**Robot vacuum beer serving table**

**Who needs it, and why**
- Drinks brands and event hirers want a table that drives among guests at tastings and receptions, then cleans the floor.
- Guests should notice the drinks, not the structure that carries them.
- Premium product: presentation and safe running rank before price.

**What it carries: 5 kg**
- Four stemmed glasses: foot 68 mm, stem 23 mm at 60 mm above the foot, bowl 78 mm, height 186 mm, 0.58 kg full.
- Four 330 ml bottles: 60 x 227 mm, 0.55 kg full.
- One snack bowl: rim 148 mm, height 62 mm, 130 mm across at 19 mm above its foot, 0.48 kg full.
- Guests take any drink with one hand, in any order.

**Size and mass**
- Drinks stand 400 to 600 mm above the floor.
- At most 450 mm wide, 800 mm high when loaded, 6.5 kg empty.
- The table comes off without tools; the bare vacuum then passes under furniture with 110 mm of room.

**Running**
- Hard, level indoor floors.
- 0.15 m/s when serving, 0.5 m/s when cleaning, one hour on a charge.
- Stays up through its own starts and stops, and under a 10 N push at the tray, full or empty.
- Stops before a step met head-on, and on light contact with feet or furniture.
- Anyone can stop the motors by hand, even if the controller hangs.

**Must fit**
- Existing dock: 22 V, 1.25 A, two contacts 94 mm apart.
- Plastic that encloses battery and main board: UL 94 V-0.

**Making**
- 2,000 a year, by a maker of small household appliances.
- Each new mould must be paid for by this small run, so pieces should serve more than once.
- Its lathe takes only short work.

## Design

**What the load asks**

The vacuum is estimated at 3.5 kg and the stand at 2.0 kg. With 5 kg of drinks that makes 10.5 kg, with its centre of mass about 310 mm up. Tipping therefore governs the layout more than strength does.

**1. One column on the vacuum's back**

Legs round the rim would be stiffer, but they mean several joints to line up and more structure in view. One clear acrylic tube, 63.5 x 3.2 mm and 308 mm long, puts the drinks at 404 mm. That is as low as the brief allows, with 4 mm in hand, for a higher tray is easier to push over. An 18 N push at the upper tier bends the tube by 18 x 327 = 5,900 N mm at the socket's mouth. On a section modulus of 7,800 mm³ that is 0.8 MPa.

The tube plugs 47 mm deep into a socket at each end. Tube is sold within 0.5 mm, so its ends are cut to 62.9 mm for bores of 63 mm. Cement fills that play; until it sets, the tray can lean by 0.1/47 x 308, or 0.7 mm. Merely plugged in, the tube would be held by weight alone, and would come out when someone lifts the table by its tray. The price is a stand that packs 383 mm high. A hole in the base plate lets the cement's vapour out of the tube, where it could craze the acrylic.

**2. A tray wider than the bumper**

- A tray as wide as the 342 mm bumper would put the glasses at a radius of about 127 mm. Seen from above, that leaves some 14 mm between glass and bowl, too little for fingers.
- At 153 mm there are about 40 mm, and the tray becomes 394 mm wide. It then overhangs the bumper by 26 mm, a cost taken up in the check.

The lower tier is 5 mm thick. Bending at the socket's edge is about 29 N mm per mm, so 6 x 29 / 25 = 7 MPa. Four 58 mm posts hold the 3 mm upper tier level with the glasses' stems. Bottles pass through 63 mm holes, and glasses slide in along 25 mm slots that are open outward.

An open slot could let a glass creep out. Each foot therefore stands in a seat 0.5 mm deep with a 30 degree lip. Even without friction such a lip holds to 9.81 x tan 30 = 5.7 m/s². A full glass topples sooner, at about 9.81 x 33/105 = 3 m/s², still twice the braking at 1.5 m/s².

**3. Pads between stand and vacuum**

Screws need tools. Plain pegs can't pull: a 9.5 N push on the empty stand gives 3.6 N m at the faceplate, and its weight resists only 1.5 N m. Four 50 mm hook-and-loop pads on a 110 mm radius must take the remaining 14 N or so, and about 20 N when a 10 N push comes sideways with three drinks left on the far side. The faceplate is screwed to chassis and top cover, so the pull doesn't rest on its edge. The two front pads lie mostly on the carrying handle, and less than a third of each grips the faceplate; their hold is to be tested.

**4. Two driven wheels near the middle, with balls behind**

With the axle 6 mm behind the middle, the robot turns almost on the spot. But the loaded centre of mass lies only 7 mm ahead of the axle, and a start at 0.3 m/s² shifts the load line by 0.3/9.81 x 310 = 9.5 mm. On wheels and front caster alone the table would rock back.

To resist the 10 N push by itself, the axle would have to stand 10 x 465 / 103 = 45 mm behind the centre of mass. The wheel housing's outer corner would then reach a radius of 168 mm, outside the 165 mm body. Instead, two bought ball castors, rated 10 kg each, stand 84 mm behind the axle. They hang 1.2 mm clear of the floor, so the wheels keep their load, and they catch the table within one degree.

**5. Drives**

| Drive | Needs | Has |
|---|---|---|
| Two wheels, 64:1 | 3 N to start at 0.3 m/s², plus about 3 N rolling | 2 x 370 N mm / 36 mm = 21 N rated |
| Rollers, 12:1 | to be tested on crumbs | 0.06 N m, 1,250 rpm |
| Side brush, 12:1 | to be tested | 0.035 N m, 350 rpm |
| Fan, direct | to be tested | 0.006 N m, 15,000 rpm |

The wheel motor's 8,500 rpm under load gives 133 rpm on a 72 mm tyre, or 0.5 m/s. Each wheel carries about 49 N. It overhangs its inner bush, which sees 83 N on 6 x 6 mm, or 2.3 MPa. At 133 rpm that makes 0.1 MPa m/s; oil-soaked sintered bronze takes about 1.8.

The wheel's gear case is also its suspension arm, which saves a separate link. The loaded arm rests on a stop above the axle. A soft spring lowers the wheel over an edge, and a switch reports it.

**6. Few gears, used often**

All gearboxes share one stack height. Six gear moulds supply 17 gears, and both wheel arms are alike. Most meshes pair acetal with nylon.

**7. A cleaning head that floats**

A fixed head would lose the floor at small steps. This one hinges at its front, rises 7.5 degrees and sinks 1.2. One motor drives both rollers; two idlers reverse the second, which saves a motor and its driver. The head's rear face is curved about the hinge, so the bin's rubber lip stays on it throughout the float.

Fan and filter sit in the bin, which slides out to the rear under the base plate.

**8. Stopping**

- Braking from 0.15 m/s takes 0.15²/(2 x 1.5) = 7.5 mm, plus 1.5 mm for a 10 ms delay. The front floor sensors look 22 mm ahead of the caster's contact.
- The bumper moves 5 mm and swings, so that a hit on one side trips that side's lever first.
- The stand covers the top buttons, so a serving run starts by radio. A latching button in the left rear wall cuts the supply to all five motors without the controller.

**9. Supply and leads**

A 14.4 V, 2.5 Ah pack lies flat in the chassis. No lead enters the stand. Board sockets of equal ways share one pin-out, and the loudspeaker has a finer series, so a wrong plug does no harm. Head, arms and bumper have slack loops; the bin connects by spring pins.

**Making**

- Chassis, top and bottom covers: moulded PC-ABS V0. Walls have draft, and openings where mould halves meet lean 3 degrees.
- Other housings: moulded ABS, PC and acetal. Tyres, seals and flaps: moulded rubber or TPE.
- Gears, wheels and caster: moulded acetal and nylon. Springs are coiled, the brush guard's wires bent.
- Base plate and tiers: laser-cut acrylic; the glasses' seats are routed and polished.
- Sockets and posts: turned. The column is too long for the lathe, so it is sawn and its ends are milled.
- Axles, caster stem and roller shafts: turned stainless steel.
- Charging contacts: cut and bent nickel silver.
- Main and button boards: etched FR4, reflow-soldered.
- Bought: motors, bushes, battery, sensors, castors, switches, filter, bristle sleeve, pads and screws.

**Assembly and service**

1. Build wheel modules, head, side brush gearbox, caster, fan, bin and bumper.
2. Fit sensors, side gearbox, contacts, castors, stop button, caster and bumper levers to the chassis.
3. Screw in wheel modules and head from below.
4. Fit boards and leads, top cover, bumper, keypad, centre disc, handle and faceplate.
5. Add battery, bottom cover, side brush and bin.
6. Cement base, column and tray into one stand; add pads; press it onto the faceplate; load the drinks.

One screw frees the side brush; four more then free the bottom cover and give access to the battery. Another three free a wheel module, whose lead still has to be unplugged.

**Check against the brief**

- 5 kg: met by calculation against breaking, with 7 MPa where acrylic breaks at about 70. Whether the tier crazes under lasting load and spilt beer is to be tested before release.
- The given drinks: met by size. Feet of 68 mm stand in seats of 69, stems of 23 in slots of 25, bottles of 60 in holes of 63, and the bowl hangs in a hole of 130.
- One-handed taking, in any order: to be tested with guests.
- Drinks' height 404 mm, of 400 to 600; width 394 mm, of 450; loaded height 631 mm, of 800: met.
- Empty mass 5.5 kg, of 6.5: met as an estimate.
- Stand off without tools; bare vacuum 93 mm high, of 110: met. The table is unloaded first; then the stand is peeled off at the base plate's rim, with the vacuum held down. The table isn't to be lifted by column or tray. As people will try, both are cemented in; the vacuum then hangs from the pads, which must be tested with its weight.
- 0.15 m/s: met by calculation. 0.5 m/s: reached by calculation with no margin, to be tested.
- One hour: 14.4 x 2.5 / 24 = 1.5 h, met until the pack has lost a third of its capacity. Cells of 1.8 Ah, which are no smaller, would give 1.08 h, and fall short after a loss of about 7 %.
- Own starts and stops: met by calculation, also with three drinks left on one side. Braking moves the full table's load line 1.5/9.81 x 310 = 47 mm forward, and the nearest tipping line is 18 x 465 / 103 = 81 mm away. Three drinks at a front corner still leave 8 x 465 / 71 = 52 mm. A start moves it 9.5 mm back, of 91 mm to the balls.
- 10 N push: **missed**. The full table takes about 18 N in its weakest direction, diagonally forward. Empty it takes 9.5 N, and with only three drinks left, at one front corner, about 8 N. With the tray 96 mm higher, in the middle of the brief's range, these would be 15, 8 and 7 N. The column can't be shortened further, so two more ball castors must stand ahead of the wheels, where side brush and loudspeaker have to make room. Three drinks left at the rear would still let it tip backward just short of 10 N, so it also needs ballast, to be worked out within the 6.5 - 5.5 = 1.0 kg that are free.
- Step met head-on: when serving, 9 mm of 22 mm used, to be tested. From 0.5 m/s a stop takes 83 + 5 = 88 mm, so when cleaning it is **missed**: the sensors must look further ahead and the bare vacuum brake harder, both to be worked out. Just after reversing, before the caster has swung round, the sensors look only 8 mm ahead of it. That is too little for a stop from full serving speed, so the controller keeps to the 0.05 m/s creep, which stops in 1.3 mm, for the first 100 mm forward, 14 times the caster's trail. No sensor looks behind, so reversing is blind. The controller therefore turns the robot on the spot instead, and backs only at that creep: off the dock, or a few centimetres over floor it has just crossed.
- Light contact: from a creep, to be tested at the bumper, which covers only the front half. Its levers trip at 2.5 mm and leave 2.5 mm of travel. A stop from the 0.05 m/s creep near obstacles takes 1.3 mm, but one from 0.15 m/s takes 9 mm, and one from 0.5 m/s 88 mm. Both drive the bumper onto its stops: **missed**. When serving, a soft strip on its front, yet firmer than the return springs so that the levers trip first, must yield the other 9 - 2.5 = 6.5 mm; whether the charging contacts then still reach the dock's is to be tested. When cleaning, the bare vacuum must be down to the creep before it touches anything; how has to be worked out. The target is **missed at the tray**, which reaches a wall 26 mm earlier. The wheels can push 21 N even at rated torque, enough to tip the table there. Serving runs need a lower current limit, still to be set and tested, for driving but not for braking, which takes 10.5 x 1.5 = 16 N; a stall already ends them. When backing, the target is **missed** too, for nothing feels a foot behind: a contact sensor for the rear must be worked out.
- Hand stop: met, but it sits 50 mm above the floor, so one must stoop. It cuts the supply without braking, so how far the table rolls on is to be tested.
- Dock contacts 94 mm apart, 22 V: met; the charger's 1 A stays within the dock's 1.25 A.
- V-0 enclosure: met round the battery pack by material, but the pack's own case is ABS of no stated grade and must be ordered in V-0; **missed** round the main board, whose room is also closed by the bumper and the wheel housings, of ordinary ABS. The acetal wheel arms close it too, and acetal burns readily, so the board must have a closed V-0 cover of its own. How the leads of its twelve plugs pass out of that has to be worked out.
- Cost: not costed. Even with shared pieces, 44 moulds are a heavy load on 2,000 a year. If quotes show that the run can't pay for them, may the stand ride on a vacuum already sold?

None of the changes still to be worked out is in the model that follows. Its release waits for those against tipping, steps, hard contact and fire, and for the tests of the lower tier for crazing and of the pads with the vacuum's weight.

design.py (build123d, millimetres) builds the pieces and their assembly, and ends with product, the parts list, where each made piece names the folder of its shop programs. Its other words: bodies: what moves as one, the first standing still; joins: how the copies of a body hold; joints: a tree, each at 0 in the pose drawn; stops: copies that meet at the end of a range; couples: gears, screws, belts and cables; followers: pushed along until they touch; rolls: how it runs on the floor; springs: their two ends; cables: drawn only; order: each copy with the way it comes from, and how far; show: about six seconds of the product at work; along: threaded on before the wire is fixed; bends: pressed aside as the other moves; limbs: a latch, tab or flap that bends as part of its piece; yearly: how many are made in a year; spec: the ratings, loads, sizes and flows of such a product; drives: what moves each axis; tools: tool points with their payload. Part 1 of 4:

FILE: design.py
"""Drinks table on a robot vacuum. The vacuum's front is toward -y; its left side is +x."""
import math

from build123d import *


# ---- stand
PAD_D, PAD_T, PAD_R, PAD_TURN = 50, 4, 110, 52
PLATE_D, PLATE_T, PLATE_NOTCH = 320, 5, 49
PLATE_VENT = 8  # lets the cement's vapour out of the column
COLUMN_D, COLUMN_WALL, COLUMN_L = 63.5, 3.175, 308  # 2 1/2 inch tube; it keeps the drinks just over 400 from the floor, against tipping
SOCKET_D, SOCKET_BORE, SOCKET_L, SOCKET_LEAD = 75, 63, 47, 1
COLUMN_PLAY = 0.1  # the tube is sold within 0.5, so its ends are cut to size
TIER_D, LOWER_T, UPPER_T = 394, 5, 3
POST_D, POST_L, POST_R, POST_TURN, POST_EDGE = 25, 58, 170, 26, 0.3
BOTTLE_R, BOTTLE_HOLE = 147, 63  # takes a 330 ml long-neck bottle of 60
GLASS_R, STEM_SLOT = 153, 25  # passes the stem of 23
FOOT_SEAT, FOOT_LIP, FOOT_RAMP = 69, 0.5, 30  # each glass stands in a shallow seat, whose sloping lip keeps it from creeping out
BOWL_HOLE, CORNER_R = 130, 1.5

# ---- the vacuum's skin
BODY_R, BUMPER_R = 165, 171
TOP_Z, FACE_T, FACE_R, DISC_R = 82, 2, 145, 95
HANDLE_R, HANDLE_END, SEAM = 118, -37, 0.3
HANDLE_GAP, HANDLE_END_GAP = 1, 1.6
SCOOP_Y, SCOOP_DEPTH = -67, 3.5  # the centre disc dips toward the handle's grip
BUMPER_Z, BAND_Z, BEVEL_Z, BUMPER_END = 23, 42, 70, -8.3
RECEIVER_Y, RECEIVER_D, RECEIVER_Z = -153, 19, 93
KEYS = [(0, 32), (-26, 12), (26, 12)]  # x and diameter of clean, dock and spot
KEY_HOLE, LAMP_WELL, LAMP_FACE = 7, 26, 1.2  # the lamp shines up a well in the deck, and through the clean key's thin face

# ---- mouldings and screws
DRAFT, WALL, SHELL, THICK = 0.6, 2, 2.5, 3  # THICK: what carries the stand
SHUT_OFF = 3  # the lean of edges along which a mould's halves shut on each other
ROOT_R = 0.9  # at the roots of the chassis' ribs; more would sink the skin behind them
GATE_DIMPLE, GATE_SINK = 4.4, 0.6  # a gate's vestige lies in such a dimple where another piece comes close
SLOT_PLAY = 0.6  # the far holes of a pattern are so much longer than wide, for the mouldings' shrinkage scatters
PILOT_S, CLEAR_S, PILOT_L, CLEAR_L = 1.7, 2.4, 2.3, 3.2  # for thread-forming screws of 2.2 and 2.9
HOOK_W, HOOK_T, BARB, CLIP_L = 6, 1.1, 0.6, 7

# ---- chassis and covers
COVER_Z, FLOOR_Z, RIM_Z, DECK_Z = 8.5, 16, 64, 74.5
COVER_TOP, FLOOR_TOP, DECK_TOP, FACE_Z = COVER_Z + SHELL, FLOOR_Z + THICK, DECK_Z + THICK, TOP_Z - FACE_T
BUMP, YAW, YAW_ROOM = 5, 1.1, 1  # the bumper's travel and its swing each way; the front wall stands back for both
SPLIT_Y, FRONT_WALL_Z, DECK_R = -2, 47, 150.5
TUNNEL_X, TUNNEL_Y, BAY_Y, BAY_END = 100.5, -22, 88.8, 130.5
BATTERY_X, BATTERY_Y, BATTERY_W, BATTERY_TOP = 68.5, -62.5, 45, 56
CONTACT_BLOCK, BLADES, BATTERY_KEY_X = (24, 10), (-9, -3, 3, 9), 30
LOW_POSTS = [(s * x, y) for x, y in ((86, 5), (95, 69)) for s in (1, -1)]
TALL_POSTS = [(s * x, y) for x, y in ((52, -97), (122.5, 62)) for s in (1, -1)]
BOTTOM_SCREWS = [(s * x, y) for x, y in ((38, -97), (131, 70)) for s in (1, -1)]
TREAD_Y, TREAD_W, TREAD_L, TREAD_PITCH = -78.5, 54, 33, 9
# the faceplate's screws go in from below: the front ones up hollow posts of the chassis, the rear ones from the bin's bay
FACE_FRONT, FACE_REAR = [(s * 31, -119.5) for s in (1, -1)], [(s * 77, 99) for s in (1, -1)]
FACE_BOSS_D, FACE_BOSS_Z, CUP_D, CUP_BORE = 6.2, 71.5, 10.4, 6.6
REAR_CUP_BORE, REAR_CUP_HOLE = 7.6, 3.8  # the front bosses locate the faceplate, the rear ones have room
DISC_PEGS, DISC_PEG_D, DISC_PEG_HOLE = [(60, 20), (-60, 20)], 3, 3.2
HANDLE_PIN_X, HANDLE_PIN_Y, HANDLE_PIN_Z = 103, -39.7, 77.3
HANDLE_LUG_X, HANDLE_LUG_W, HANDLE_LUG_R = HANDLE_PIN_X - 1.5, 7.5, 2.6
HANDLE_TAIL_X, HANDLE_BRIDGE_X, HANDLE_BRIDGE_W = 88.8, 112.4, 3
CHARGE_X, CHARGE_Y, CHARGE_W, CHARGE_L, CHARGE_T, CHARGE_TAG, CHARGE_H, CHARGE_CLINCH = 47, -120, 22, 24, 0.61, 6, 16, 3
CHARGE_FLAT = CHARGE_L - 3.6
CLIFFS = [(42, -143, 16), (-42, -143, -16), (152.5, -22, 80), (-152.5, -22, -80)]  # x, y, turn
CLIFF_NOSE = (20, 5)
SPEAKER_AT, SPEAKER_D = (92, -106), 28
HEAD_CABLE_AT = (-18, 28)
BIN_CONTACT, BIN_CONTACT_X, BIN_CONTACT_Y, BIN_CONTACT_Z = (12, 6), -90, 83, 55

# ---- rear ball castors
BALL_X, BALL_Y, BALL_CLEAR = 116.5, 90, 1.2  # the loaded tyres sag 0.5 at most, which leaves the balls 0.35 off the floor
CASTOR_BALL = 15  # ball diameter
CASTOR_CUP = 24  # cup diameter
CASTOR_H = 21.5  # from the seat to the ball's lowest point
CASTOR_LIP = 16.4  # from the seat to the cup's lower edge
CASTOR_STEM = 6  # stem thread: M
CASTOR_L = 15  # stem length
BALL_SEAT = BALL_CLEAR + CASTOR_H
BALL_WASHER, BALL_NUT = (6.4, 12, 1.6), (10, 5.2, 7)  # ISO 7089 and ISO 7040, M6

# ---- stop button: a latching 16 mm panel button in the left rear wall, clear of the stand
STOP_TURN, STOP_R, STOP_Z, STOP_WALL = 32, 164.2, 50, 2.5
STOP_BARREL = 16  # barrel thread, major diameter
STOP_HEAD = 18  # head diameter
STOP_HEAD_H = 2  # head height
STOP_BUTTON = 12  # button diameter
STOP_RAISE = 0.3  # how far the button stands above the head
STOP_TRAVEL = 2.5  # button travel
STOP_THREAD_L = 15  # threaded length behind the panel's front
STOP_DEPTH = 26  # depth behind the panel's front, without the tabs
STOP_TABS = [[-4.0, 0], [0, 0], [4.0, 0]]  # tabs' places, x and y
STOP_TAB_L = 7  # tab length
STOP_NUT = 18  # nut across flats
STOP_PANEL = 2  # panel thickness for which the nut is drawn
STOP_RING = []  # diameter of the light ring, on lit sizes

# ---- boards
BOARD_T = 1.6
MAIN_W, MAIN_L, MAIN_Y, MAIN_Z = 144, 64, -59, 63
MAIN_HOLES = [(x, y) for x in (-56, 56) for y in (-20, 12)]
KEY_W, KEY_L, KEY_Z = 84, 28, 67
KEY_TOP = KEY_Z + BOARD_T + 5.05  # the switches' plungers
KEY_HOLES = [(x, y) for x in (-37, 37) for y in (-9, 9)]
# sockets on the main board's edges: ways, x, y, turn (0: the mouth faces the rear). Only those with one pin-out have the same number of ways,
# and the loudspeaker's is of a finer series, so that no lead fits where it would do harm
SOCKETS = {"left wheel": (6, 60, MAIN_L / 2, 0), "right wheel": (6, -62, MAIN_L / 2, 0), "keys": (7, 15, MAIN_L / 2, 0),
           "left loom": (8, MAIN_W / 2, -12, -90), "right loom": (8, -MAIN_W / 2, -12, 90),
           "speaker": (2, MAIN_W / 2, 3, -90), "side brush": (2, -MAIN_W / 2, 3, 90), "fan": (2, -MAIN_W / 2, 16, 90), "charge": (5, 41, -MAIN_L / 2, 180),
           "stop": (3, MAIN_W / 2, 17, -90), "head": (4, -47, MAIN_L / 2, 0), "bumper": (10, 0, -MAIN_L / 2, 180)}
KEY_SOCKET = (7, 13, KEY_L / 2, 0)
WAYS = {2: "Two", 3: "Three", 4: "Four", 5: "Five", 6: "Six", 7: "Seven", 8: "Eight", 10: "Ten"}
SOCKET_DEPTH, SOCKET_H, PLUG_OUT = 7.6, 4.8, 2.5  # JST PH, side entry
FINE_W, FINE_DEPTH, FINE_H = 4.25, 5.5, 3.5  # Molex PicoBlade, two ways, side entry

# ---- gears: module, teeth, profile shift
PINION, WHEEL_1, PINION_1 = (0.5, 14, 0.3), (0.5, 56, -0.3), (0.6, 14, 0.3)
WHEEL_2, PINION_2, WHEEL_3 = (0.6, 56, -0.3), (0.8, 12, 0.3), (0.8, 48, -0.3)
BRUSH_GEAR, IDLER = (0.6, 42, -0.3), (0.6, 20, 0)
BACKLASH, PRESSURE = 0.12, 20
CASE_H, BOX_H, GEAR_LO, GEAR_HI = 13.5, 15.5, 2.6, 12.9  # every gearbox has this stack
PIN_D, PIN_L, PIN_Z, PIN_BORE, PIN_PRESS = 2, 14, 0.7, 2.15, 0.02  # a light press, for every pin is shut in at both ends
MOTOR_D, MOTOR_BOSS, MOTOR_SHAFT, MOTOR_SCREW = 27.7, 10, 2.3, 8  # the face of 365 and 385 motors
MOTOR_385, MOTOR_365, MOTOR_THREAD, MOTOR_CLAMP = 37.8, 32.6, 3, 2.5
MOTOR_SEAT = MOTOR_SHAFT - 0.08  # bore of pinions and impeller, pressed over the shaft's knurl
HEX_AF, HUB_D, END_CHAMFER = 6.35, 11, 0.4


def apart(a, b):
    """Centre distance of two gears."""
    return a[0] * ((a[1] + b[1]) / 2 + a[2] + b[2])


def polar(r, angle, about=(0, 0)):
    return about[0] + r * math.cos(math.radians(angle)), about[1] + r * math.sin(math.radians(angle))


# ---- wheel modules
TRACK, TYRE_D, TYRE_W, RIM_D, TREADS, AXLE_Y = 235, 72, 17, 64, 20, 6
ARM_X, ARM_TILT, ARM_DROP, ARM_NOSE, ARM_END = 128, 10, 28, 16, 23
SHAFT_1 = apart(PINION, WHEEL_1)
SHAFT_2 = SHAFT_1 + apart(PINION_1, WHEEL_2)
ARM_L = SHAFT_2 + apart(PINION_2, WHEEL_3)
PIVOT_Y, PIVOT_Z = polar(ARM_L, 180 - ARM_TILT, (0, TYRE_D / 2))  # y from the axle
HORN, HORN_D, TUBE_D, TUBE_L, CAP_MOUTH, CAP_END = 21, 6, 31.8, 30, -23.8, -49
ARM_LUGS = [(0, HORN), (0, -HORN), (ARM_L + 24.5, 0)]
AXLE_SEAT, AXLE_IN, AXLE_OUT = 5.06, 5.96, 3.96  # seats before knurling, which raises them by 0.2; journals in bushes of 6 and 4
SEAT_BORE, BUSH_PRESS, HORN_NECK = 5, 0.08, 4.4
RIM_KEY, THRUST_AT, THRUST_H = 0.6, 5.5, 2.8
AXLE_STEPS = (-18, -4, GEAR_LO, 11.3, 15.3)
HOUSING_X, HOUSING_FRONT, HOUSING_REAR, HOUSING_TOP = 104.3, -82, 42.4, 74.4
HOUSING_ROOF, HOUSING_WALL = HOUSING_TOP - 1.6, 2.2
HOUSING_GATE = (ARM_X - 1.8, -60)  # over the cheek, the thickest wall
HOUSING_SCREWS = [(97, -36), (113, 48.5), (133, 48.5)]
SWITCH_X, SWITCH_W, SWITCH_L, SWITCH_HOLES = 129.6, 5.8, 12.8, 3.25
SWITCH_HINGE, SWITCH_LEVER, SWITCH_LEVER_T = (-5.4, 5.3), 11.2, 0.3
SWITCH_FREE, SWITCH_PRESSED = 24, 6.5  # the lever trips at 13 +-4 degrees, at 25 mm of the wheel's 28 mm drop, and bottoms at 1.5
STUD_D, STUD_HEAD, STUD_HEAD_H = 1.9, 3.3, 0.9
SPRING_X, SPRING_D, SPRING_WIRE = 140, 6.5, 0.8
HORN_Y, HORN_Z = polar(HORN, 90 - ARM_TILT, (PIVOT_Y, PIVOT_Z))
HORN_DOWN = polar(HORN, 90 - ARM_TILT - ARM_DROP, (PIVOT_Y, PIVOT_Z))
HORN_STOP = HORN_DOWN[0] + HORN_D / 2 + 0.2
SWITCH_Z = 68.55  # the switch stands upright behind the horn, which meets its lever in the last third of the drop
SWITCH_Y = HORN_STOP + SWITCH_HINGE[1] + polar(SWITCH_LEVER, SWITCH_PRESSED)[1] + SWITCH_LEVER_T / 2
SPRING_Y = HORN_Y + HORN_D / 2 + 0.5
SPRING_L = round(HOUSING_REAR - 2.7 - SPRING_Y, 1)

# ---- caster
CASTER_Y, CASTER_WELL, CASTER_ROOF, CASTER_TOP = -128, 24.5, 36, 50
TRAIL, ROLLER_D, ROLLER_W, CASTER_PLATE = 7, 22, 16, 32
AXLE_PIN_D, AXLE_PIN_L, AXLE_PIN_HOLE = 3, 22, 2.9  # a plain pin, pressed into both cheeks
STEM_D, STEM_SEAT_D, STEM_GROOVE = 5, 5.06, 3.2
STEM_STEPS = (27.2, 35.9, 50.2, 50.9, 52.5)

# ---- bumper's insides
FLANGE_R, FLANGE_Z, BUMPER_IN = 141, DECK_TOP + 0.2, 166
RECEIVER_SEAT = FLANGE_Z + WALL + 0.2
GUIDES, GUIDE_D = [(60, -131.5), (-60, -131.5)], 5
STRIP_R, STRIP_ANGLES = 168.4, [189 + 18 * k for k in range(10)]
EYE_ANGLES, EYE_Z = [220 + 20 * k for k in range(6)], 60
LEVER_AT, LEVER_TURN, LEVER_Z, LEVER_T, LEVER_TIP = (36, -130), -9, 48.4, 4.7, 4
LEVER_L, LEVER_FLAG, LEVER_PEG, LEVER_SWING = 49.6, 19, 15, 7
ANCHOR_Y, RETURN_Z, RETURN_D, RETURN_WIRE, RETURN_L = -97, 56, 5.2, 0.6, 27.2
INTERRUPTER = (11, 6)

# ---- cleaning head
HINGE_Y, HINGE_Z, HINGE_X, HINGE_D, HINGE_BORE, RIB_T = -12, 14.8, 58, 4, 4.25, 2.6
LIFT, SINK = 7.5, 1.2  # the head lies on its bristles, and floats 10 mm up and 1.6 mm down from there
FLAP_Y, ROLLERS_APART, ROLLER_Z, FLAP_R, BRISTLE_R = 27.5, 36.5, 18.5, 17.8, 18.5
HOOD_X0, HOOD_X1, HOOD_Z, HOOD_R, HOOD_REAR, HOOD_RISE = -81, 87, 7, 20.3, 86.6, 0.07
NOSE_X, NOSE_Y, NOSE_Z, BAR_Y, RIB_Z, RIB_TOP = 46, -26, 13.1, -18, 11.1, 19
# the head's rear face is a shield curved about its hinge, so that the bin's seal lies on it wherever the head floats
SHIELD_R = (HOOD_REAR - HINGE_Y) * math.cos(math.radians(DRAFT)) + (HOOD_Z - HINGE_Z) * math.sin(math.radians(DRAFT))
SHIELD_Y, SHIELD_WALL, SHIELD_ANGLE, SHIELD_NOTCH = 74.4, 1.6, 26.6, (-82, 88.3, 66)
SHIELD_Z, SHIELD_STOP = (polar(SHIELD_R, SHIELD_ANGLE + lift, (HINGE_Y, HINGE_Z))[1] for lift in (0, LIFT))
OUTLET_Z = 25  # the top of the guard's rear wall
MOUTH_X0, MOUTH_X1, MOUTH_Z0, MOUTH_Z1 = -75, 81, 23, 53  # the bin's mouth spans the head's outlet from its lowest to its highest
SEGMENT_L, SEGMENTS = 31, 5
BAILS = [SEGMENT_L * (k + 1 - SEGMENTS / 2) for k in range(SEGMENTS - 1)]
BAIL_WIRE, BAIL_Y, BAIL_SPAN, BAIL_Z, BAIL_BEND = 1.2, 10.5, 71.5, 2.7, 1.8
SHAFT_X, HEX_L, JOURNAL_L, JOURNAL_D, BEARING_L = -85.8, 169, 6.3, 5, 8.5
HANGER_SCREWS = [(64, -30), (76, -30)]
GUARD_Z, GUARD_RAMP_Y, GUARD_OPEN, GUARD_LUG_X = 4.5, 5, 66, 55
# the guard's two clips, measured outward from the hood's ends
HOOD_ENDS, CLIP_Y, CLIP_TOP, CLIP_LEG, CLIP_POST, CLIP_PINCH = [(HOOD_X1, 1), (HOOD_X0, -1)], 80.3, 28, (1.5, 3.4), (6.2, 8.6), 6
LEDGE_W, LEDGE_Z = 1.4, 10
BARB_Z = LEDGE_Z + 0.05
# in the gear case: x forward, y up, from the flap roller's axis
HEAD_TURN = 48
HEAD_GEAR = polar(apart(PINION_1, BRUSH_GEAR), HEAD_TURN)
HEAD_MOTOR = polar(SHAFT_1, HEAD_TURN, HEAD_GEAR)
IDLER_X = (ROLLERS_APART - apart(IDLER, IDLER)) / 2
IDLERS = [(-x, math.sqrt(apart(IDLER, BRUSH_GEAR) ** 2 - IDLER_X ** 2)) for x in (IDLER_X, ROLLERS_APART - IDLER_X)]
HEAD_HUBS = [(0, 0), (-ROLLERS_APART, 0)]
HEAD_LUGS, HEAD_LID_SCREW, HEAD_PILOT = [(-38, 27), (-4, 28), (26, -5)], (-ROLLERS_APART / 2, 25), 14

# ---- side brush
SIDE_AT, SIDE_Z, SIDE_TURN, SIDE_REACH = (-105, -93), 28.7, -33, 54
SIDE_GEAR = apart(PINION_1, BRUSH_GEAR)
SIDE_MOTOR = SIDE_GEAR + SHAFT_1
SIDE_LUGS, SIDE_EARS = [(3, -18.5), (49.5, 1)], [(45, -14), (22, -21.5)]
SIDE_ARM_Z, SIDE_SEAT_Z, SIDE_KNEE, SIDE_PRESS = 4.5, 8.5, 30, 0.2

# ---- bin and fan
BIN_X, BIN_Y, BIN_Z, BIN_TOP, LID_X = 99.6, BAY_Y, COVER_TOP, 61.8, 102.8
BIN_SCREWS = [(s * x, y) for x, y in ((89, 112), (68, 137)) for s in (1, -1)]
PAD_FLANGE, BULKHEAD_X, BULKHEAD_Y = 0.6, -80.5, 107
EXHAUST_W, EXHAUST_H, EXHAUST_X, EXHAUST_Z = 18, 3.4, (-46, -25, -4), [25.5 + 6 * k for k in range(5)]
LATCH_X, LATCH_ROOT, LATCH_T, LATCH_TAB, LATCH_CATCH, LATCH_PRESS = 12, 132, 2.6, 10, 1.2, 3.6
DOOR = [(-77, 95), (80, 95), (80, 116), (40, 152.5), (19, 152.5), (19, 104.2), (-8.3, 104.2), (-8.3, 113.8), (-59, 113.8)]  # it follows the dirt room from end to end
DOOR_R, DOOR_DEPTH, DOOR_BEAD, RUBBER_PRESS = 3, 7, 0.6, 0.15
SEAL_FLANGE, SEAL_FLANGE_T, SEAL_ROOT, SEAL_LIP, SEAL_KNEE, SEAL_FLARE, SEAL_PRESS = 6.2, 0.9, 1.5, 0.9, 1.6, 2.3, 0.6
PEG_D, PEG_BARB, PEG_EDGE = 2, 0.6, 3.8
SEAL_PEGS = [(MOUTH_X0 + 3 + 30 * k, z) for k in range(6) for z in (MOUTH_Z0 - PEG_EDGE, MOUTH_Z1 + PEG_EDGE)]
FAN_X, FAN_Y, FAN_Z, IMPELLER_D, VANES = -1.5, 134, 37.5, 36, 9
INLET_D, PLENUM, PLENUM_WALL, PLENUM_TOP = 22, 5.5, 1.4, 54
FILTER_X, FILTER_Y, FILTER_W, FILTER_H, FILTER_T, FILTER_TAB, FILTER_PRESS = FAN_X + BOX_H + PLENUM, 111.3, 36, 43, 10, 14, 0.4
FAN_LUGS = [(-19, -19), (-19, 19), (19, 19)]

# ---- heights that follow
PLATE_Z = TOP_Z + PAD_T
COLUMN_Z = PLATE_Z + PLATE_T
LOWER_Z = COLUMN_Z + COLUMN_L
TRAY_Z = LOWER_Z + LOWER_T
UPPER_Z = TRAY_Z + POST_L

BOTTOM = (Align.CENTER, Align.CENTER, Align.MIN)


# ======================================================================== sketches and features

def outline(*corners):
    """A polygon; a corner (x, y, r) is rounded."""
    with BuildSketch() as sketch:
        points = [c[:2] for c in corners]
        clockwise = sum(a[0] * b[1] - b[0] * a[1] for a, b in zip(points, points[1:] + points[:1])) < 0
        Polygon(*(points[::-1] if clockwise else points), align=None)
        for corner in corners:
            if len(corner) > 2 and corner[2]:
                fillet(sketch.vertices().sort_by_distance((*corner[:2], 0))[0], corner[2])
    return sketch.sketch


def oblong(x0, x1, y0, y1, r=0):
    return outline((x0, y0, r), (x1, y0, r), (x1, y1, r), (x0, y1, r))


def centred(width, length, r=0):
    return oblong(-width / 2, width / 2, -length / 2, length / 2, r)


def loose(width, length, play):
    return centred(width + play, length + play)


def discs(d, *centres):
    with BuildSketch() as sketch:
        with Locations(*(centres or [(0, 0)])):
            Circle(d / 2)
    return sketch.sketch


def slot(d, at, longer=SLOT_PLAY):
    """A hole that is lengthened along x."""
    return Pos(*at) * belt((-longer / 2, 0, d / 2), (longer / 2, 0, d / 2))


def hexagon(across_flats):
    with BuildSketch() as sketch:
        RegularPolygon(across_flats / 2, 6, major_radius=False)
    return sketch.sketch


def belt(*circles, grow=0):
    """The outline that a belt would take round circles (x, y, r), listed counter-clockwise."""
    ring = [(x, y, r + grow) for x, y, r in circles]
    pairs = list(zip(ring, ring[1:] + ring[:1]))
    out = [math.degrees(math.atan2(b[1] - a[1], b[0] - a[0]) - math.acos((a[2] - b[2]) / math.dist(a[:2], b[:2]))) for a, b in pairs]
    with BuildSketch() as sketch:
        with BuildLine():
            for k, (a, b) in enumerate(pairs):
                CenterArc(a[:2], a[2], out[k - 1], (out[k] - out[k - 1]) % 360)
                Line(polar(a[2], out[k], a), polar(b[2], out[k], b))
        make_face()
    return sketch.sketch


def teeth(module, count, shift):
    """An involute spur gear with a tooth on +x."""
    pressure, pitch = math.radians(PRESSURE), module * count / 2
    base, tip, root = pitch * math.cos(pressure), pitch + module * (1 + shift), pitch - module * (1.25 - shift)
    involute = lambda a: math.tan(a) - a
    width = module * (math.pi / 2 + 2 * shift * math.tan(pressure)) - BACKLASH / 2
    half = lambda r: math.degrees(width / 2 / pitch + involute(pressure) - involute(math.acos(min(base / r, 1))))
    flank = (root, (max(root, base) + tip) / 2, tip)
    edges = []
    for k in range(count):
        rising, falling = ([polar(r, 360 * k / count + side * half(r)) for r in flank] for side in (-1, 1))
        edges += [Edge.make_three_point_arc(*rising), Edge.make_line(rising[2], falling[2]), Edge.make_three_point_arc(*falling[::-1]),
                  Edge.make_line(falling[0], polar(root, 360 * (k + 1) / count - half(root)))]
    return Face(Wire(edges))


def prism(sketch, z0, z1, draft=DRAFT, plane=Plane.XY):
    """The sketch at z0, drawn to z1 and narrowing that way by the draft. Steps of 3 or less have none."""
    way = Vector(0, 0, math.copysign(1, z1 - z0))
    solids = []
    for face in sketch.faces():
        solid = Solid.extrude(Pos(0, 0, z0) * face, way * abs(z1 - z0))
        if draft and abs(z1 - z0) > 3.01:
            sides = [f for f in solid.faces() if abs(f.normal_at().Z) < 0.5]
            solid = solid.draft(sides, Plane((0, 0, z0), z_dir=way), draft)
        solids.append(plane.location * solid)
    return Part(Compound(solids).wrapped)


def tray(sketch, z0, z1, radius, draft=DRAFT):
    """A prism whose edges at z1 are rounded."""
    solid = prism(sketch, z0, z1, draft).solid()
    return solid.fillet(radius, edges_at(solid, z1))


def edges_at(shape, z):
    """The edges that lie level at a height."""
    return shape.edges().filter_by(lambda edge: all(abs((edge @ t).Z - z) < 0.001 for t in (0, 0.3, 1)))


def inside_corners(shape, edges):
    """Of these edges, those along which two faces meet in a sharp hollow."""
    def hollow(edge):
        faces = [face for face, around in borders if edge in around]
        a, b = (face.normal_at(edge @ 0.5) for face in (faces[0], faces[-1]))
        return a.get_angle(b) > 30 and shape.solid().is_inside(edge @ 0.5 + (a - b).normalized() * 0.02)

    borders = [(face, set(face.edges())) for face in shape.faces()]
    return edges.filter_by(hollow)


def pad(sketch, z0, z1, draft=DRAFT, plane=Plane.XY):
    add(prism(sketch, z0, z1, draft, plane))


def pocket(sketch, z0, z1, draft=DRAFT, plane=Plane.XY):
    add(prism(sketch, z0, z1, draft, plane), mode=Mode.SUBTRACT)


def bore(d, z0, z1, *centres, plane=Plane.XY):
    pocket(discs(d, *centres), z0, z1, 0, plane)


def cored(d, mouth, end, *centres, plane=Plane.XY):
    """A deep hole with draft; d is its size half way down."""
    pocket(discs(d + abs(end - mouth) * math.tan(math.radians(0.5)), *centres), mouth, end, 0.5, plane)


def spun(*corners, at=(0, 0)):
    """An outline of (radius, z) turned about an upright axis; its seam lies at the rear."""
    section = outline(*corners)
    with BuildPart() as body:
        with BuildSketch(Plane.YZ):
            add(section)
        revolve(axis=Axis.Z)
    return Pos(*at) * body.part


def lead_in(d, z, way, size=0.8, at=(0, 0)):
    """A chamfer at the mouth of an upright bore, which runs from z along way."""
    add(spun((0, z), (d / 2 + size / 2, z), (d / 2, z + way * size), (0, z + way * size), at=at), mode=Mode.SUBTRACT)


def hook(reach):
    """A snap hook that stands on z = 0 with its barb toward +y, at the height reach."""
    lean = reach * math.tan(math.radians(DRAFT))
    side = outline((-HOOK_T - 2 * lean, 0), (-lean, 0), (0, reach), (BARB, reach), (BARB, reach + 0.4), (-0.2, reach + 2.4), (-HOOK_T + 0.1, reach + 2.4))
    return prism(side, -HOOK_W, HOOK_W, 0, Plane.YZ) & prism(centred(HOOK_W, 10), 0, reach + 3.1)


def seat(origin, x_dir, z_dir):
    return Plane(origin, x_dir=x_dir, z_dir=z_dir).location


def on_plan(place, *points):
    """Points of a sub-assembly's own plane, as x and y of the robot."""
    return [tuple((place * Pos(*p)).position)[:2] for p in points]


def both(*points):
    return [(side * x, y) for side in (1, -1) for x, y in points]


def both_sides(sketch):
    return sketch + sketch.mirror(Plane.YZ)


def bearing(a, b):
    return math.degrees(math.atan2(b[1] - a[1], b[0] - a[0]))


# where the sub-assemblies lie
ARM_AT = [seat((side * ARM_X, AXLE_Y + PIVOT_Y, PIVOT_Z), (0, *polar(1, -ARM_TILT)), (side, 0, 0)) for side in (1, -1)]
HEAD_AT = seat((HOOD_X0, FLAP_Y, ROLLER_Z), (0, -1, 0), (-1, 0, 0))
SIDE_BOX_AT = seat((*SIDE_AT, SIDE_Z), (*polar(1, SIDE_TURN), 0), (0, 0, -1))
FAN_AT = seat((FAN_X, FAN_Y, FAN_Z), (0, 1, 0), (1, 0, 0))
LEVERS_AT = [Pos(*LEVER_AT) * Rot(0, 0, LEVER_TURN), Pos(-LEVER_AT[0], LEVER_AT[1]) * Rot(0, 0, 180 - LEVER_TURN)]
PEGS = [on_plan(place, (-LEVER_PEG, 0))[0] for place in LEVERS_AT]
CLIFFS_AT = [Pos(x, y) * Rot(0, 0, turn) for x, y, turn in CLIFFS]
MODULE_SCREWS = both(*[(x, AXLE_Y + y) for x, y in HOUSING_SCREWS])
BOARD_SCREWS = [(x, MAIN_Y + y) for x, y in MAIN_HOLES]
STRIP_SCREWS = [polar(STRIP_R, a) for a in STRIP_ANGLES]
BALLS = both((BALL_X, BALL_Y))
STOP_AT = Rot(0, 0, STOP_TURN) * Pos(STOP_R, 0, STOP_Z) * Rot(0, 90 + DRAFT, 0) * Rot(0, 0, 90)  # square to the drafted wall
SEAL_AT = Pos(0, BIN_Y + BIN_TOP * math.tan(math.radians(DRAFT)), 0) * Rot(90 + DRAFT, 0, 0)  # on the bin's drafted face


# ======================================================================== stand

def make_base_plate():
    with BuildPart() as plate:
        with BuildSketch() as plan:
            Circle(PLATE_D / 2)
            add(belt((0, RECEIVER_Y, PLATE_NOTCH / 2), (0, -PLATE_D, PLATE_NOTCH / 2)), mode=Mode.SUBTRACT)  # clears the receiver
            Circle(PLATE_VENT / 2, mode=Mode.SUBTRACT)
            fillet(plan.vertices().sort_by(Axis.Y)[:2], CORNER_R)
        extrude(amount=PLATE_T)
    return plate.part


def make_socket():
    with BuildPart() as socket:
        Cylinder(SOCKET_D / 2, SOCKET_L, align=BOTTOM)
        Hole(SOCKET_BORE / 2)
        chamfer(socket.edges().filter_by(GeomType.CIRCLE).group_by(Axis.Z)[-1], SOCKET_LEAD)
    return socket.part


def make_column():
    with BuildPart() as column:
        Cylinder(COLUMN_D / 2, COLUMN_L, align=BOTTOM)
        for end, way in ((0, 1), (COLUMN_L, -1)):
            pocket(discs(COLUMN_D + 1) - discs(SOCKET_BORE - COLUMN_PLAY), end, end + way * SOCKET_L, 0)
        Hole(COLUMN_D / 2 - COLUMN_WALL)
    return column.part


def make_lower_tier():
    with BuildPart() as tier:
        Cylinder(TIER_D / 2, LOWER_T, align=BOTTOM)
        with Locations((0, 0, LOWER_T - FOOT_LIP)), PolarLocations(GLASS_R, 4):
            Cone(FOOT_SEAT / 2, FOOT_SEAT / 2 + FOOT_LIP / math.tan(math.radians(FOOT_RAMP)), FOOT_LIP, align=BOTTOM, mode=Mode.SUBTRACT)
    return tier.part


def make_upper_tier():
    with BuildPart() as tier:
        with BuildSketch() as plan:
            Circle(TIER_D / 2)
            Circle(BOWL_HOLE / 2, mode=Mode.SUBTRACT)
            with PolarLocations(BOTTLE_R, 4, 45):
                Circle(BOTTLE_HOLE / 2, mode=Mode.SUBTRACT)
            with PolarLocations(GLASS_R, 4):
                add(belt((0, 0, STEM_SLOT / 2), (TIER_D / 2, 0, STEM_SLOT / 2)), mode=Mode.SUBTRACT)
            fillet(plan.vertices().sort_by_distance((0, 0, 0))[-8:], CORNER_R)
        extrude(amount=UPPER_T)
    return tier.part


def make_post():
    with BuildPart() as post:
        Cylinder(POST_D / 2, POST_L, align=BOTTOM)
        chamfer(post.edges().filter_by(GeomType.CIRCLE), POST_EDGE)
    return post.part


def make_pad():
    with BuildPart() as coin:
        Cylinder(PAD_D / 2, PAD_T, align=BOTTOM)
    return coin.part


# ======================================================================== drinks

CHALICE_IN = [(0, 71), (15, 72, 8), (29, 92, 50), (38.5, 135, 150)]
BEER_LINE, FOAM_LINE = 168, 184


def make_glass():
    with BuildPart() as glass:
        add(spun((0, 0), (34, 0, 1), (34, 3, 1), (15, 9, 15), (7, 20, 10), (14.5, 48, 25), (11.6, 57), (11.6, 63, 4), (17, 68), (17.5, 70),
                 (31, 91, 50), (40.5, 135, 150), (33, 186), (31, 186), *CHALICE_IN[::-1]))
    return glass.part


def in_glass(z0, z1):
    return spun(*CHALICE_IN, (31, 186), (0, 186)) & prism(discs(100), z0, z1, 0)


def make_beer():
    with BuildPart() as beer:
        add(in_glass(0, BEER_LINE))
    return beer.part


def make_foam():
    with BuildPart() as foam:
        add(in_glass(BEER_LINE, FOAM_LINE))
    return foam.part


def make_bottle():
    with BuildPart() as bottle:
        add(spun((0, 3), (20, 2), (24, 0), (30, 0, 5), (30.2, 22, 30), (26.5, 40, 25), (29, 54, 30), (29.8, 134, 28), (17, 153, 22), (13, 208),
                 (14.4, 213, 3), (12.2, 220, 1.5), (13.6, 223, 1.5), (12.6, 227, 1), (8.5, 227), (9.5, 208), (14, 151, 22), (26.8, 132, 25), (26, 54), (23.5, 40), (26.5, 7, 3), (0, 7)))
    return bottle.part


BOWL_DROP, BOWL_H, BOWL_RIM, BOWL_WALL = 19, 62, 74, 3  # it hangs in the upper tier


def bowl_body(inset):
    """The bowl's outside, or with an inset its inside; z = 0 is where it meets the tier."""
    with BuildPart() as body:
        with BuildSketch(Plane.XZ):
            with BuildLine():
                foot, waist, top = (30, inset - BOWL_DROP), (BOWL_HOLE / 2 - inset, inset / 2), (BOWL_RIM - inset, BOWL_H - BOWL_DROP)
                belly = (BOWL_RIM - 1 - inset, 22)
                RadiusArc(foot, waist, -44 + inset)
                RadiusArc(waist, belly, -40 + inset)
                Polyline(belly, top, (0, top[1]), (0, foot[1]), foot)
            make_face()
        revolve(axis=Axis.Z)
    return body.part


def make_bowl():
    with BuildPart() as bowl:
        add(bowl_body(0))
        add(bowl_body(BOWL_WALL), mode=Mode.SUBTRACT)
    return bowl.part


def make_nuts():
    level = 19
    with BuildPart() as nuts:
        add(bowl_body(BOWL_WALL))
        split(bisect_by=Plane.XY.offset(level), keep=Keep.BOTTOM)
        kernel = spun((0, -7.5), (5.6, -7.5, 5), (6, 7.5, 5.5), (0, 7.5))
        with Locations(*[Pos(*polar(10.4 * math.sqrt(k), 137.5 * k), level + 1.5) * Rot(0, 0, 67 * k) * Rot(70, 0, 0) for k in range(1, 33)]):
            add(kernel)
    return nuts.part


# ======================================================================== chassis and covers

def tunnel(grow=0):
    """The well of the cleaning head, which runs on into the bin's bay."""
    return tray(oblong(-TUNNEL_X - grow, TUNNEL_X + grow, TUNNEL_Y - grow, 200, 3 + grow), FLOOR_Z, RIM_Z - THICK + grow, THICK / 2 + grow)


def bin_bay():
    """It is open above, and runs forward in a notch through which the head's shield rises."""
    return prism(oblong(-TUNNEL_X, TUNNEL_X, BAY_Y - 0.5, 200) + oblong(*SHIELD_NOTCH, 100, 2), FLOOR_Z, RIM_Z + 2)


def behind_bay():
    """What lies behind the ends of the bay's walls; they lean forward"""
    return prism(oblong(-200, 200, BAY_END, 300), FLOOR_Z, TOP_Z, -SHUT_OFF)


def battery_well(grow=0):
    x, y = BATTERY_X + 1.5 + grow, BATTERY_W / 2 + 1.5 + grow
    return tray(oblong(-x, x, BATTERY_Y - y, BATTERY_Y + y, 3 + grow), FLOOR_Z, BATTERY_TOP + 0.5 + grow, THICK / 2 + grow, 1)


def caster_well(grow=0):
    """Its outside is rounded less than the other wells', for the bump sensors stand near its edge."""
    return tray(discs(2 * (CASTER_WELL + grow), (0, CASTER_Y)), FLOOR_Z, CASTER_ROOF + grow, THICK / 2 + grow / 3, 1)


def wheel_opening():
    outer, motor = ARM_X + BOX_H + 3, ARM_X + CAP_END - 3
    return Pos(0, AXLE_Y) * outline((motor, HOUSING_FRONT - 0.6), (160, HOUSING_FRONT - 0.6), (160, -62), (outer, -62), (outer, HOUSING_REAR + 0.6),
                                    (HOUSING_X - 0.5, HOUSING_REAR + 0.6), (HOUSING_X - 0.5, -42), (motor, -42))


def side_outline(grow=0):
    return belt((0, 0, 14), (SIDE_GEAR, 0, 15.3), grow=grow) + belt((SIDE_GEAR, 0, 15.3), (SIDE_MOTOR, 0, 12), grow=grow)


def stop_opening(reach):
    """The stop button's hole, and the spot face for its head, which runs out to reach."""
    hole, face = STOP_BARREL / 2 + 0.1, STOP_HEAD / 2 + 0.4
    return STOP_AT * spun((0, -STOP_WALL - 0.5), (hole, -STOP_WALL - 0.5), (hole, 0), (face, 0), (face + reach / 20, reach), (0, reach))


def outer_wall(plan, top):
    """A wall on the chassis floor, with a rounded foot inside; plan(inset) is its outline."""
    lean = (top - FLOOR_TOP) * math.tan(math.radians(DRAFT))
    return prism(plan(0), FLOOR_TOP, top) - tray(plan(THICK - lean), top, FLOOR_TOP, THICK / 2)


def make_chassis():
    rear, front = oblong(-200, 200, SPLIT_Y, 200), oblong(-200, 200, -200, SPLIT_Y)
    rear_disc = lambda inset: Rot(0, 0, -90) * discs(2 * (BODY_R - inset))
    front_disc = lambda inset: discs(2 * (BODY_R - 0.5 - inset), (YAW_ROOM, BUMP)) & discs(2 * (BODY_R - 0.5 - inset), (-YAW_ROOM, BUMP))
    openings = both_sides(wheel_opening())
    plan = (rear_disc(0) & rear) + (front_disc(0) & front)
    anchors = [(x, ANCHOR_Y) for x, y in PEGS]
    pivots, ears = both(LEVER_AT), on_plan(SIDE_BOX_AT, *SIDE_EARS)
    floor_screws = BOTTOM_SCREWS + MODULE_SCREWS + both(*HANGER_SCREWS)
    ball_room, seat_top = CASTOR_CUP / 2 + 0.5, BALL_SEAT + THICK
    stop_land = STOP_R - STOP_WALL - (STOP_Z - seat_top) * math.tan(math.radians(DRAFT))
    with BuildPart() as chassis:
        # wells, open below and rounded into the floor
        pad(discs(3 * BODY_R), FLOOR_Z, FLOOR_TOP)
        add([tunnel(THICK), battery_well(THICK), caster_well(THICK)])
        fillet(inside_corners(chassis.part, edges_at(chassis.part, FLOOR_TOP)), THICK / 2)
        add(prism(rear_disc(1.5) & front_disc(1.5), FLOOR_Z, TOP_Z), mode=Mode.INTERSECT)
        pad(plan, FLOOR_Z, FLOOR_TOP)
        # outer wall: the skin behind, lower under the bumper
        add(outer_wall(rear_disc, RIM_Z) & prism(rear, FLOOR_TOP, RIM_Z))
        add(outer_wall(front_disc, FRONT_WALL_Z) & prism(Pos(0, 2) * front, FLOOR_TOP, FRONT_WALL_Z))
        # openings for the modules
        pocket(openings, FLOOR_Z, FRONT_WALL_Z + 1, -DRAFT)
        pocket(side_outline(2.6) + discs(7, *SIDE_LUGS), SIDE_Z - FLOOR_Z, SIDE_Z - FLOOR_TOP - THICK, -DRAFT, Plane(SIDE_BOX_AT))
        pocket(oblong(-122, -84, -86, -70), FLOOR_Z, FLOOR_TOP + THICK, -DRAFT)
        # ribs that tie the wells to each other and to the wall
        for x in (-40, 0, 40):
            pad(oblong(x - 1, x + 1, BATTERY_Y + BATTERY_W / 2 + 2, TUNNEL_Y - 1), FLOOR_TOP, 52)
        for side in (1, -1):
            pad(oblong(side * 102, side * 151, 60.8, 63.2), FLOOR_TOP, RIM_Z - 2)
            pad(oblong(side * 102, side * 127, BALL_Y + ball_room + 0.3, BALL_Y + ball_room + 2.7), FLOOR_TOP, RIM_Z - 2)
            pad(outline((side * 101.8, 115), (side * 111.5, 120), (side * 101.8, 128.3)), FLOOR_TOP, RIM_Z - 2)  # a cored post blunts the corner between bay and wall
            pocket(discs(4.6, (side * 105, 121.6)), FLOOR_Z, RIM_Z - 5)
            pad(oblong(side * 146.6, side * 149.6, -4, 50), FLOOR_TOP, RIM_Z)  # outer wall of the wheel's well
            thrust = AXLE_Y + PIVOT_Y + THRUST_AT
            pad(oblong(side * 146.6, side * 152.5, thrust - 1.2, thrust + 1.2), FLOOR_TOP, FRONT_WALL_Z - 1)  # keeps the arm in its housing
            for y in (8, 38):
                pad(oblong(side * 148, side * (math.sqrt(BODY_R ** 2 - y ** 2) - 1.5), y - 1.2, y + 1.2), FLOOR_TOP, RIM_Z - 2)
        pad(oblong(-1, 1, CASTER_Y + CASTER_WELL + 0.5, BATTERY_Y - BATTERY_W / 2 - 2), FLOOR_TOP, CASTER_ROOF)
        pad(oblong(-1, 1, CASTER_Y - CASTER_WELL - 5, CASTER_Y - CASTER_WELL + 0.5), FLOOR_TOP, CASTER_ROOF)
        for x, y in anchors:
            pad(oblong(x - 0.9, x + 0.9, y, BATTERY_Y - BATTERY_W / 2 - 2), FLOOR_TOP, 50)
        for room in (tunnel(), bin_bay(), behind_bay(), battery_well(), caster_well()):
            add(room, mode=Mode.SUBTRACT)
        key_y = BATTERY_Y - BATTERY_W / 2
        pad(oblong(BATTERY_KEY_X - 1.2, BATTERY_KEY_X + 1.2, key_y - 3, key_y + 2.5), BATTERY_TOP + 0.5, FLOOR_Z)  # the pack goes in one way round only
        pocket(oblong(-LID_X - 0.6, LID_X + 0.6, BAY_Y + 1, 200), RIM_Z, BIN_TOP)  # the bin's lid slides on these ledges
        # posts of the top cover
        pad(discs(7, *LOW_POSTS), RIM_Z, DECK_Z)
        pad(discs(8.6, *TALL_POSTS), FLOOR_TOP, DECK_Z)
        pocket(discs(5, *TALL_POSTS), FLOOR_Z, 62)
        cored(PILOT_L, DECK_Z, RIM_Z + 0.5, *LOW_POSTS, *TALL_POSTS)
        pad(discs(CUP_D + 1.1, *FACE_FRONT), FLOOR_TOP, FACE_BOSS_Z)
        pocket(discs(CUP_BORE + 1, *FACE_FRONT), FLOOR_Z, FACE_BOSS_Z - WALL)
        bore(CLEAR_L, FACE_BOSS_Z - WALL, FACE_BOSS_Z, *FACE_FRONT)
        # raised seats of the ball castors, which span from the tunnel to the outer wall
        pad(both_sides(oblong(TUNNEL_X + 1.5, 200, BALL_Y - ball_room - THICK, BALL_Y + ball_room + THICK)) & rear_disc(1.5), FLOOR_TOP, seat_top)
        for side in (1, -1):
            room = tray(oblong(side * (BALL_X - ball_room), side * 200, BALL_Y - ball_room, BALL_Y + ball_room, 2), FLOOR_Z, BALL_SEAT, ROOT_R)
            add(room & tray(rear_disc(THICK + 0.3), FLOOR_Z, BALL_SEAT, ROOT_R), mode=Mode.SUBTRACT)
        bore(CASTOR_STEM + 0.5, BALL_SEAT, seat_top, *BALLS)
        # the stop button's hole, with a flat land for its nut
        pad(Rot(0, 0, STOP_TURN) * oblong(stop_land, BODY_R - 1.5, -11.5, 11.5), seat_top, RIM_Z - 2)
        add(stop_opening(2), mode=Mode.SUBTRACT)
        # bosses of modules, bottom cover and boards
        pad(discs(6.2, *floor_screws), FLOOR_TOP, 26)
        cored(PILOT_L, FLOOR_Z, 24.5, *floor_screws)
        pad(discs(5, *ears), FLOOR_TOP, 25.5)
        cored(PILOT_S, FLOOR_Z, 24, *ears)
        pad(discs(5.4, *BOARD_SCREWS), BATTERY_TOP + 0.5 + THICK, MAIN_Z)
        cored(PILOT_S, MAIN_Z, BATTERY_TOP + 1.4, *BOARD_SCREWS)
        pad(discs(5, *KEY_HOLES), RIM_Z, KEY_Z)
        cored(PILOT_S, KEY_Z, RIM_Z - THICK - 0.1, *KEY_HOLES)
        # the caster's bearing
        pad(discs(9.4, (0, CASTER_Y)), CASTER_ROOF + THICK, CASTER_TOP)
        bore(STEM_D + 0.2, CASTER_ROOF, CASTER_TOP, (0, CASTER_Y))
        lead_in(STEM_D + 0.2, CASTER_ROOF, 1, at=(0, CASTER_Y))
        # pivots and spring pegs of the bumper levers
        pad(discs(7.8, *pivots), FLOOR_TOP, LEVER_Z - 0.1)
        pad(discs(5.4, *pivots), LEVER_Z - 0.1, LEVER_Z + LEVER_T + 0.2)
        pocket(discs(3.8, *pivots), FLOOR_Z, 42)
        cored(PILOT_S, LEVER_Z + LEVER_T + 0.2, 43.5, *pivots)
        pad(discs(4.2, *anchors), FLOOR_TOP, RETURN_Z + 3)
        for place in LEVERS_AT:  # seats of the bump sensors
            pad(place * Pos(-LEVER_FLAG, 0) * (loose(*INTERRUPTER, 2.6) - loose(*INTERRUPTER, 0.2)), CASTER_ROOF + THICK, CASTER_ROOF + THICK + 1)
        # seats and slots of the charging plates
        for side in (1, -1):
            for dx in (-6, 6):
                pad(Pos(side * CHARGE_X + dx, CHARGE_Y) * centred(1.6, CHARGE_L - 6), FLOOR_Z, COVER_TOP + CHARGE_T)
            for dy in (-1, 1):
                pocket(Pos(side * CHARGE_X, CHARGE_Y + dy * (CHARGE_L - CHARGE_T) / 2) * centred(CHARGE_TAG + 0.4, 1.2), FLOOR_Z, FLOOR_TOP)
        # windows: cliff sensors, battery contacts, bin contacts, head cable, loudspeaker
        for place in CLIFFS_AT:
            pocket(place * centred(*CLIFF_NOSE), FLOOR_Z, FLOOR_TOP)
        pocket(Pos(0, BATTERY_Y) * loose(*CONTACT_BLOCK, 0.6), BATTERY_TOP + 0.5, BATTERY_TOP + 0.5 + THICK)
        pocket(Pos(BIN_CONTACT_X, BIN_CONTACT_Y) * centred(*BIN_CONTACT), RIM_Z - THICK, RIM_Z)
        pocket(Pos(*HEAD_CABLE_AT) * centred(12, 16, 3), RIM_Z - THICK, RIM_Z)
        pad(discs(SPEAKER_D + 3.4, SPEAKER_AT) - discs(SPEAKER_D + 0.3, SPEAKER_AT), FLOOR_TOP, FLOOR_TOP + 3)
        bore(3, FLOOR_Z, FLOOR_TOP, SPEAKER_AT, *[polar(r, 360 * k / n, SPEAKER_AT) for r, n in ((5, 6), (10, 12)) for k in range(n)])
        # the long inside corners of the wheel wells' ribs and of the castors' seats are rounded, for knocks come in there
        at_well = lambda p: abs(p.X) > 147 and 0 < p.Y < 70 and p.Z > FLOOR_TOP + 1
        at_seat = lambda p: abs(p.X) > TUNNEL_X and abs(p.Y - BALL_Y) < ball_room + 2 * THICK and p.Z < seat_top + 0.1
        fillet(inside_corners(chassis.part, chassis.edges().filter_by(lambda e: e.length > 20 and not e.is_closed and (at_well(e @ 0.5) or at_seat(e @ 0.5)))), ROOT_R)
    return chassis.part


def rear_half():
    """What lies behind the bumper's ends; the skirt's ends lean back"""
    return prism(oblong(-200, 200, SPLIT_Y, 200), RIM_Z, TOP_Z, SHUT_OFF)


def cover_room():
    return spun((0, RIM_Z), (162.3, RIM_Z), (162, 68, 4), (153.5, 78.4, 3), (147.8, 78.7), (147.4, DECK_Z), (0, DECK_Z))


def handle_bridges(grow=0):
    return [Pos(side * (HANDLE_BRIDGE_X + HANDLE_BRIDGE_W / 2), HANDLE_PIN_Y) * loose(HANDLE_BRIDGE_W, PIN_BORE, grow) for side in (1, -1)]


def bridge_rooms():
    """The insides of the bridges that hold the handle's pins down; they are open downward through the deck."""
    return [prism(plan, DECK_Z, HANDLE_PIN_Z + PIN_BORE / 2, 0.5) for plan in handle_bridges(0.1)]

def make_top_cover():
    with BuildPart() as cover:
        add(spun((0, RIM_Z), (0, DECK_TOP), (FACE_R + SEAM, DECK_TOP), (FACE_R + 0.5, 81), (154.5, 80.5, 5), (164.2, 68.6, 6), (164.5, RIM_Z)))
        add(cover_room(), mode=Mode.SUBTRACT)
        add(rear_half(), mode=Mode.INTERSECT)
        add(prism(discs(2 * DECK_R), DECK_Z, DECK_TOP) - rear_half())  # the deck runs on under the bumper
        # a grid of ribs that stands on the chassis and guides the bin
        ribs = [oblong(x - 1, x + 1, 36, math.sqrt(146 ** 2 - x ** 2)) for x in (-66, -42, -18, 18, 42, 66)]
        ribs += [oblong(-66, 66, y - 1, y + 1) for y in (36, 50, 90, 108, 126)]
        x0, x1, y0 = SHIELD_NOTCH
        ribs += [oblong(x0 - WALL, x1 + WALL, y0 - WALL, BAY_Y + WALL) - oblong(x0, x1, y0, BAY_Y + 0.2)]  # a dust wall round the shield's notch
        pad(Sketch() + ribs, DECK_Z, RIM_Z)
        pocket(oblong(-70, 70, y0 + 0.5, SHIELD_Y + 2), RIM_Z, SHIELD_STOP)  # cut back, the ribs are the head's upper stop
        bore(CLEAR_L, DECK_Z, DECK_TOP, *LOW_POSTS, *TALL_POSTS)
        pocket(discs(DISC_PEG_HOLE, DISC_PEGS[0]) + slot(DISC_PEG_HOLE, DISC_PEGS[1], 2 * SLOT_PLAY), DECK_Z, DECK_TOP)
        bore(KEY_HOLE, DECK_Z, DECK_TOP, *[(x, 0) for x, d in KEYS[1:]])
        bore(LAMP_WELL, DECK_Z, DECK_TOP)
        for x, y in GUIDES:  # slots that guide and stop the bumper
            pocket(belt((x, y + 0.2, GUIDE_D / 2 + 0.2), (x, y + BUMP - 0.2, GUIDE_D / 2 + 0.2)), DECK_Z, DECK_TOP)
        # the faceplate's bosses pass through: collars stand on the front posts, cups take the rear screws
        pad(discs(CUP_D, *FACE_FRONT), DECK_Z, FACE_BOSS_Z)
        pad(discs(REAR_CUP_BORE + CUP_D - CUP_BORE, *FACE_REAR), DECK_Z, FACE_BOSS_Z - WALL)
        pocket(discs(CUP_BORE, *FACE_FRONT) + discs(REAR_CUP_BORE, *FACE_REAR), DECK_TOP, FACE_BOSS_Z)
        bore(REAR_CUP_HOLE, FACE_BOSS_Z - WALL, FACE_BOSS_Z, *FACE_REAR)
        for side, bridge in zip((1, -1), handle_bridges()):
            # the handle's hinge: a slot for its tail, a groove along which the pin goes in, and a bridge over it
            pocket(oblong(side * (HANDLE_TAIL_X - 0.5), side * (HANDLE_BRIDGE_X - 1), HANDLE_PIN_Y - 6, HANDLE_PIN_Y + 5, 1), DECK_Z, DECK_TOP)
            pocket(oblong(side * HANDLE_PIN_X, side * (HANDLE_BRIDGE_X + HANDLE_BRIDGE_W + PIN_L + 1), HANDLE_PIN_Y - PIN_BORE / 2, HANDLE_PIN_Y + PIN_BORE / 2),
                   DECK_TOP, HANDLE_PIN_Z - PIN_BORE / 2)
            pad(Pos(bridge.center()) * centred(HANDLE_BRIDGE_W, 7), DECK_TOP, FACE_Z - 0.1)
            pocket(Pos(side * (SWITCH_X + SWITCH_W / 2), AXLE_Y + SWITCH_Y - 1) * centred(SWITCH_W + 1.4, 11.4), DECK_Z, DECK_Z + 1)  # room for the drop switch
        add(bridge_rooms(), mode=Mode.SUBTRACT)
        pocket(discs(2 * DISC_R + 1) & oblong(-60, 60, -100, SCOOP_Y - 18), DECK_TOP, FACE_Z - SCOOP_DEPTH - 0.2)  # under the centre disc's scoop
        pocket(oblong(-22, 22, -170, -98, 4), DECK_Z, DECK_TOP)  # the receiver's foot moves here, and fingers reach the bumper's plug
    return cover.part


def handle_plan(grow=0, end=HANDLE_END, corner=4):
    """The handle's outline, with rounded outer corners."""
    with BuildSketch() as plan:
        Circle(HANDLE_R + grow)
        Circle(DISC_R + HANDLE_GAP - grow - max(grow, 0), mode=Mode.SUBTRACT)
        add(oblong(-200, 200, end, 200), mode=Mode.SUBTRACT)
        corners = plan.vertices().sort_by(Axis.X)
        fillet([corners[0], corners[-1]], corner)
    return plan.sketch


def make_faceplate():
    ring = lambda r: discs(2 * r + 3) - discs(2 * r)
    with BuildPart() as plate:
        pad(discs(2 * FACE_R) - discs(2 * (DISC_R + SEAM)), FACE_Z, TOP_Z)
        chamfer(plate.edges().filter_by(GeomType.CIRCLE).group_by(Axis.Z)[-1].sort_by(SortBy.RADIUS)[-1], 0.6)
        pocket(handle_plan(HANDLE_GAP, HANDLE_END + HANDLE_END_GAP, 2.5), FACE_Z, TOP_Z)
        pocket(belt((0, RECEIVER_Y + BUMP, RECEIVER_D / 2 + 1), (0, -200, 40)), FACE_Z, TOP_Z)
        # ribs that stand on the top cover; they leave room for the bumper and the handle's hinges
        pad((ring(122) - oblong(-200, 200, HANDLE_PIN_Y - 6, HANDLE_PIN_Y + 6)) + (ring(132) - oblong(-20, 20, -200, 0)) + ((ring(101) + ring(141.5)) & oblong(-200, 200, 0, 200)), FACE_Z, DECK_TOP)
        pad(both_sides(Pos(HANDLE_PIN_X + PIN_L + 2.3, HANDLE_PIN_Y) * centred(4, 1.4)), FACE_Z, HANDLE_PIN_Z - 0.3)  # these shut the handle's pins in
        pad(discs(FACE_BOSS_D, *FACE_FRONT, *FACE_REAR), FACE_Z, FACE_BOSS_Z)  # these hold the stand down, and take its side loads
        cored(PILOT_L, FACE_BOSS_Z, FACE_Z, *FACE_FRONT, *FACE_REAR)
    return plate.part


def scoop(z):
    """What lies above a slope that falls from the height z, at the crease, toward the front."""
    run = DISC_R + SCOOP_Y
    return prism(outline((SCOOP_Y, z), (SCOOP_Y - 2 * run, z - 2 * SCOOP_DEPTH), (SCOOP_Y - 2 * run, z)), -DISC_R, DISC_R, 0, Plane.YZ)


def make_centre_disc():
    with BuildPart() as disc:
        add(spun((0, FACE_Z), (DISC_R - 2, FACE_Z), (DISC_R - 1.9, DECK_TOP), (DISC_R, DECK_TOP), (DISC_R - 0.1, TOP_Z), (0, TOP_Z)))
        pad((discs(2 * DISC_R + 7) - discs(2 * DISC_R - 2)) & oblong(-200, 200, HANDLE_END + 4, 200), DECK_TOP, FACE_Z)  # lip under the faceplate
        for r in (46, 74):
            pad(discs(2 * r + 2.4) - discs(2 * r), FACE_Z, DECK_TOP)
        add(scoop(FACE_Z) & spun((0, DECK_Z), (DISC_R - 0.5, DECK_Z), (DISC_R - 0.3, FACE_Z), (0, FACE_Z)))
        add(scoop(TOP_Z), mode=Mode.SUBTRACT)
        pad(discs(DISC_PEG_D, *DISC_PEGS), FACE_Z, DECK_Z - 0.5)
        for x, d in KEYS:
            bore(d + 0.5, FACE_Z, TOP_Z, (x, 0))
    return disc.part


def handle_block():
    """The block from which the handle is hollowed; its tails are narrowed, to pass the centre disc."""
    return prism(handle_plan() - both_sides(outline((0, -55), (HANDLE_TAIL_X - 11, -55), (HANDLE_TAIL_X, -42), (HANDLE_TAIL_X, 0), (0, 0))), DECK_TOP, TOP_Z, 1)
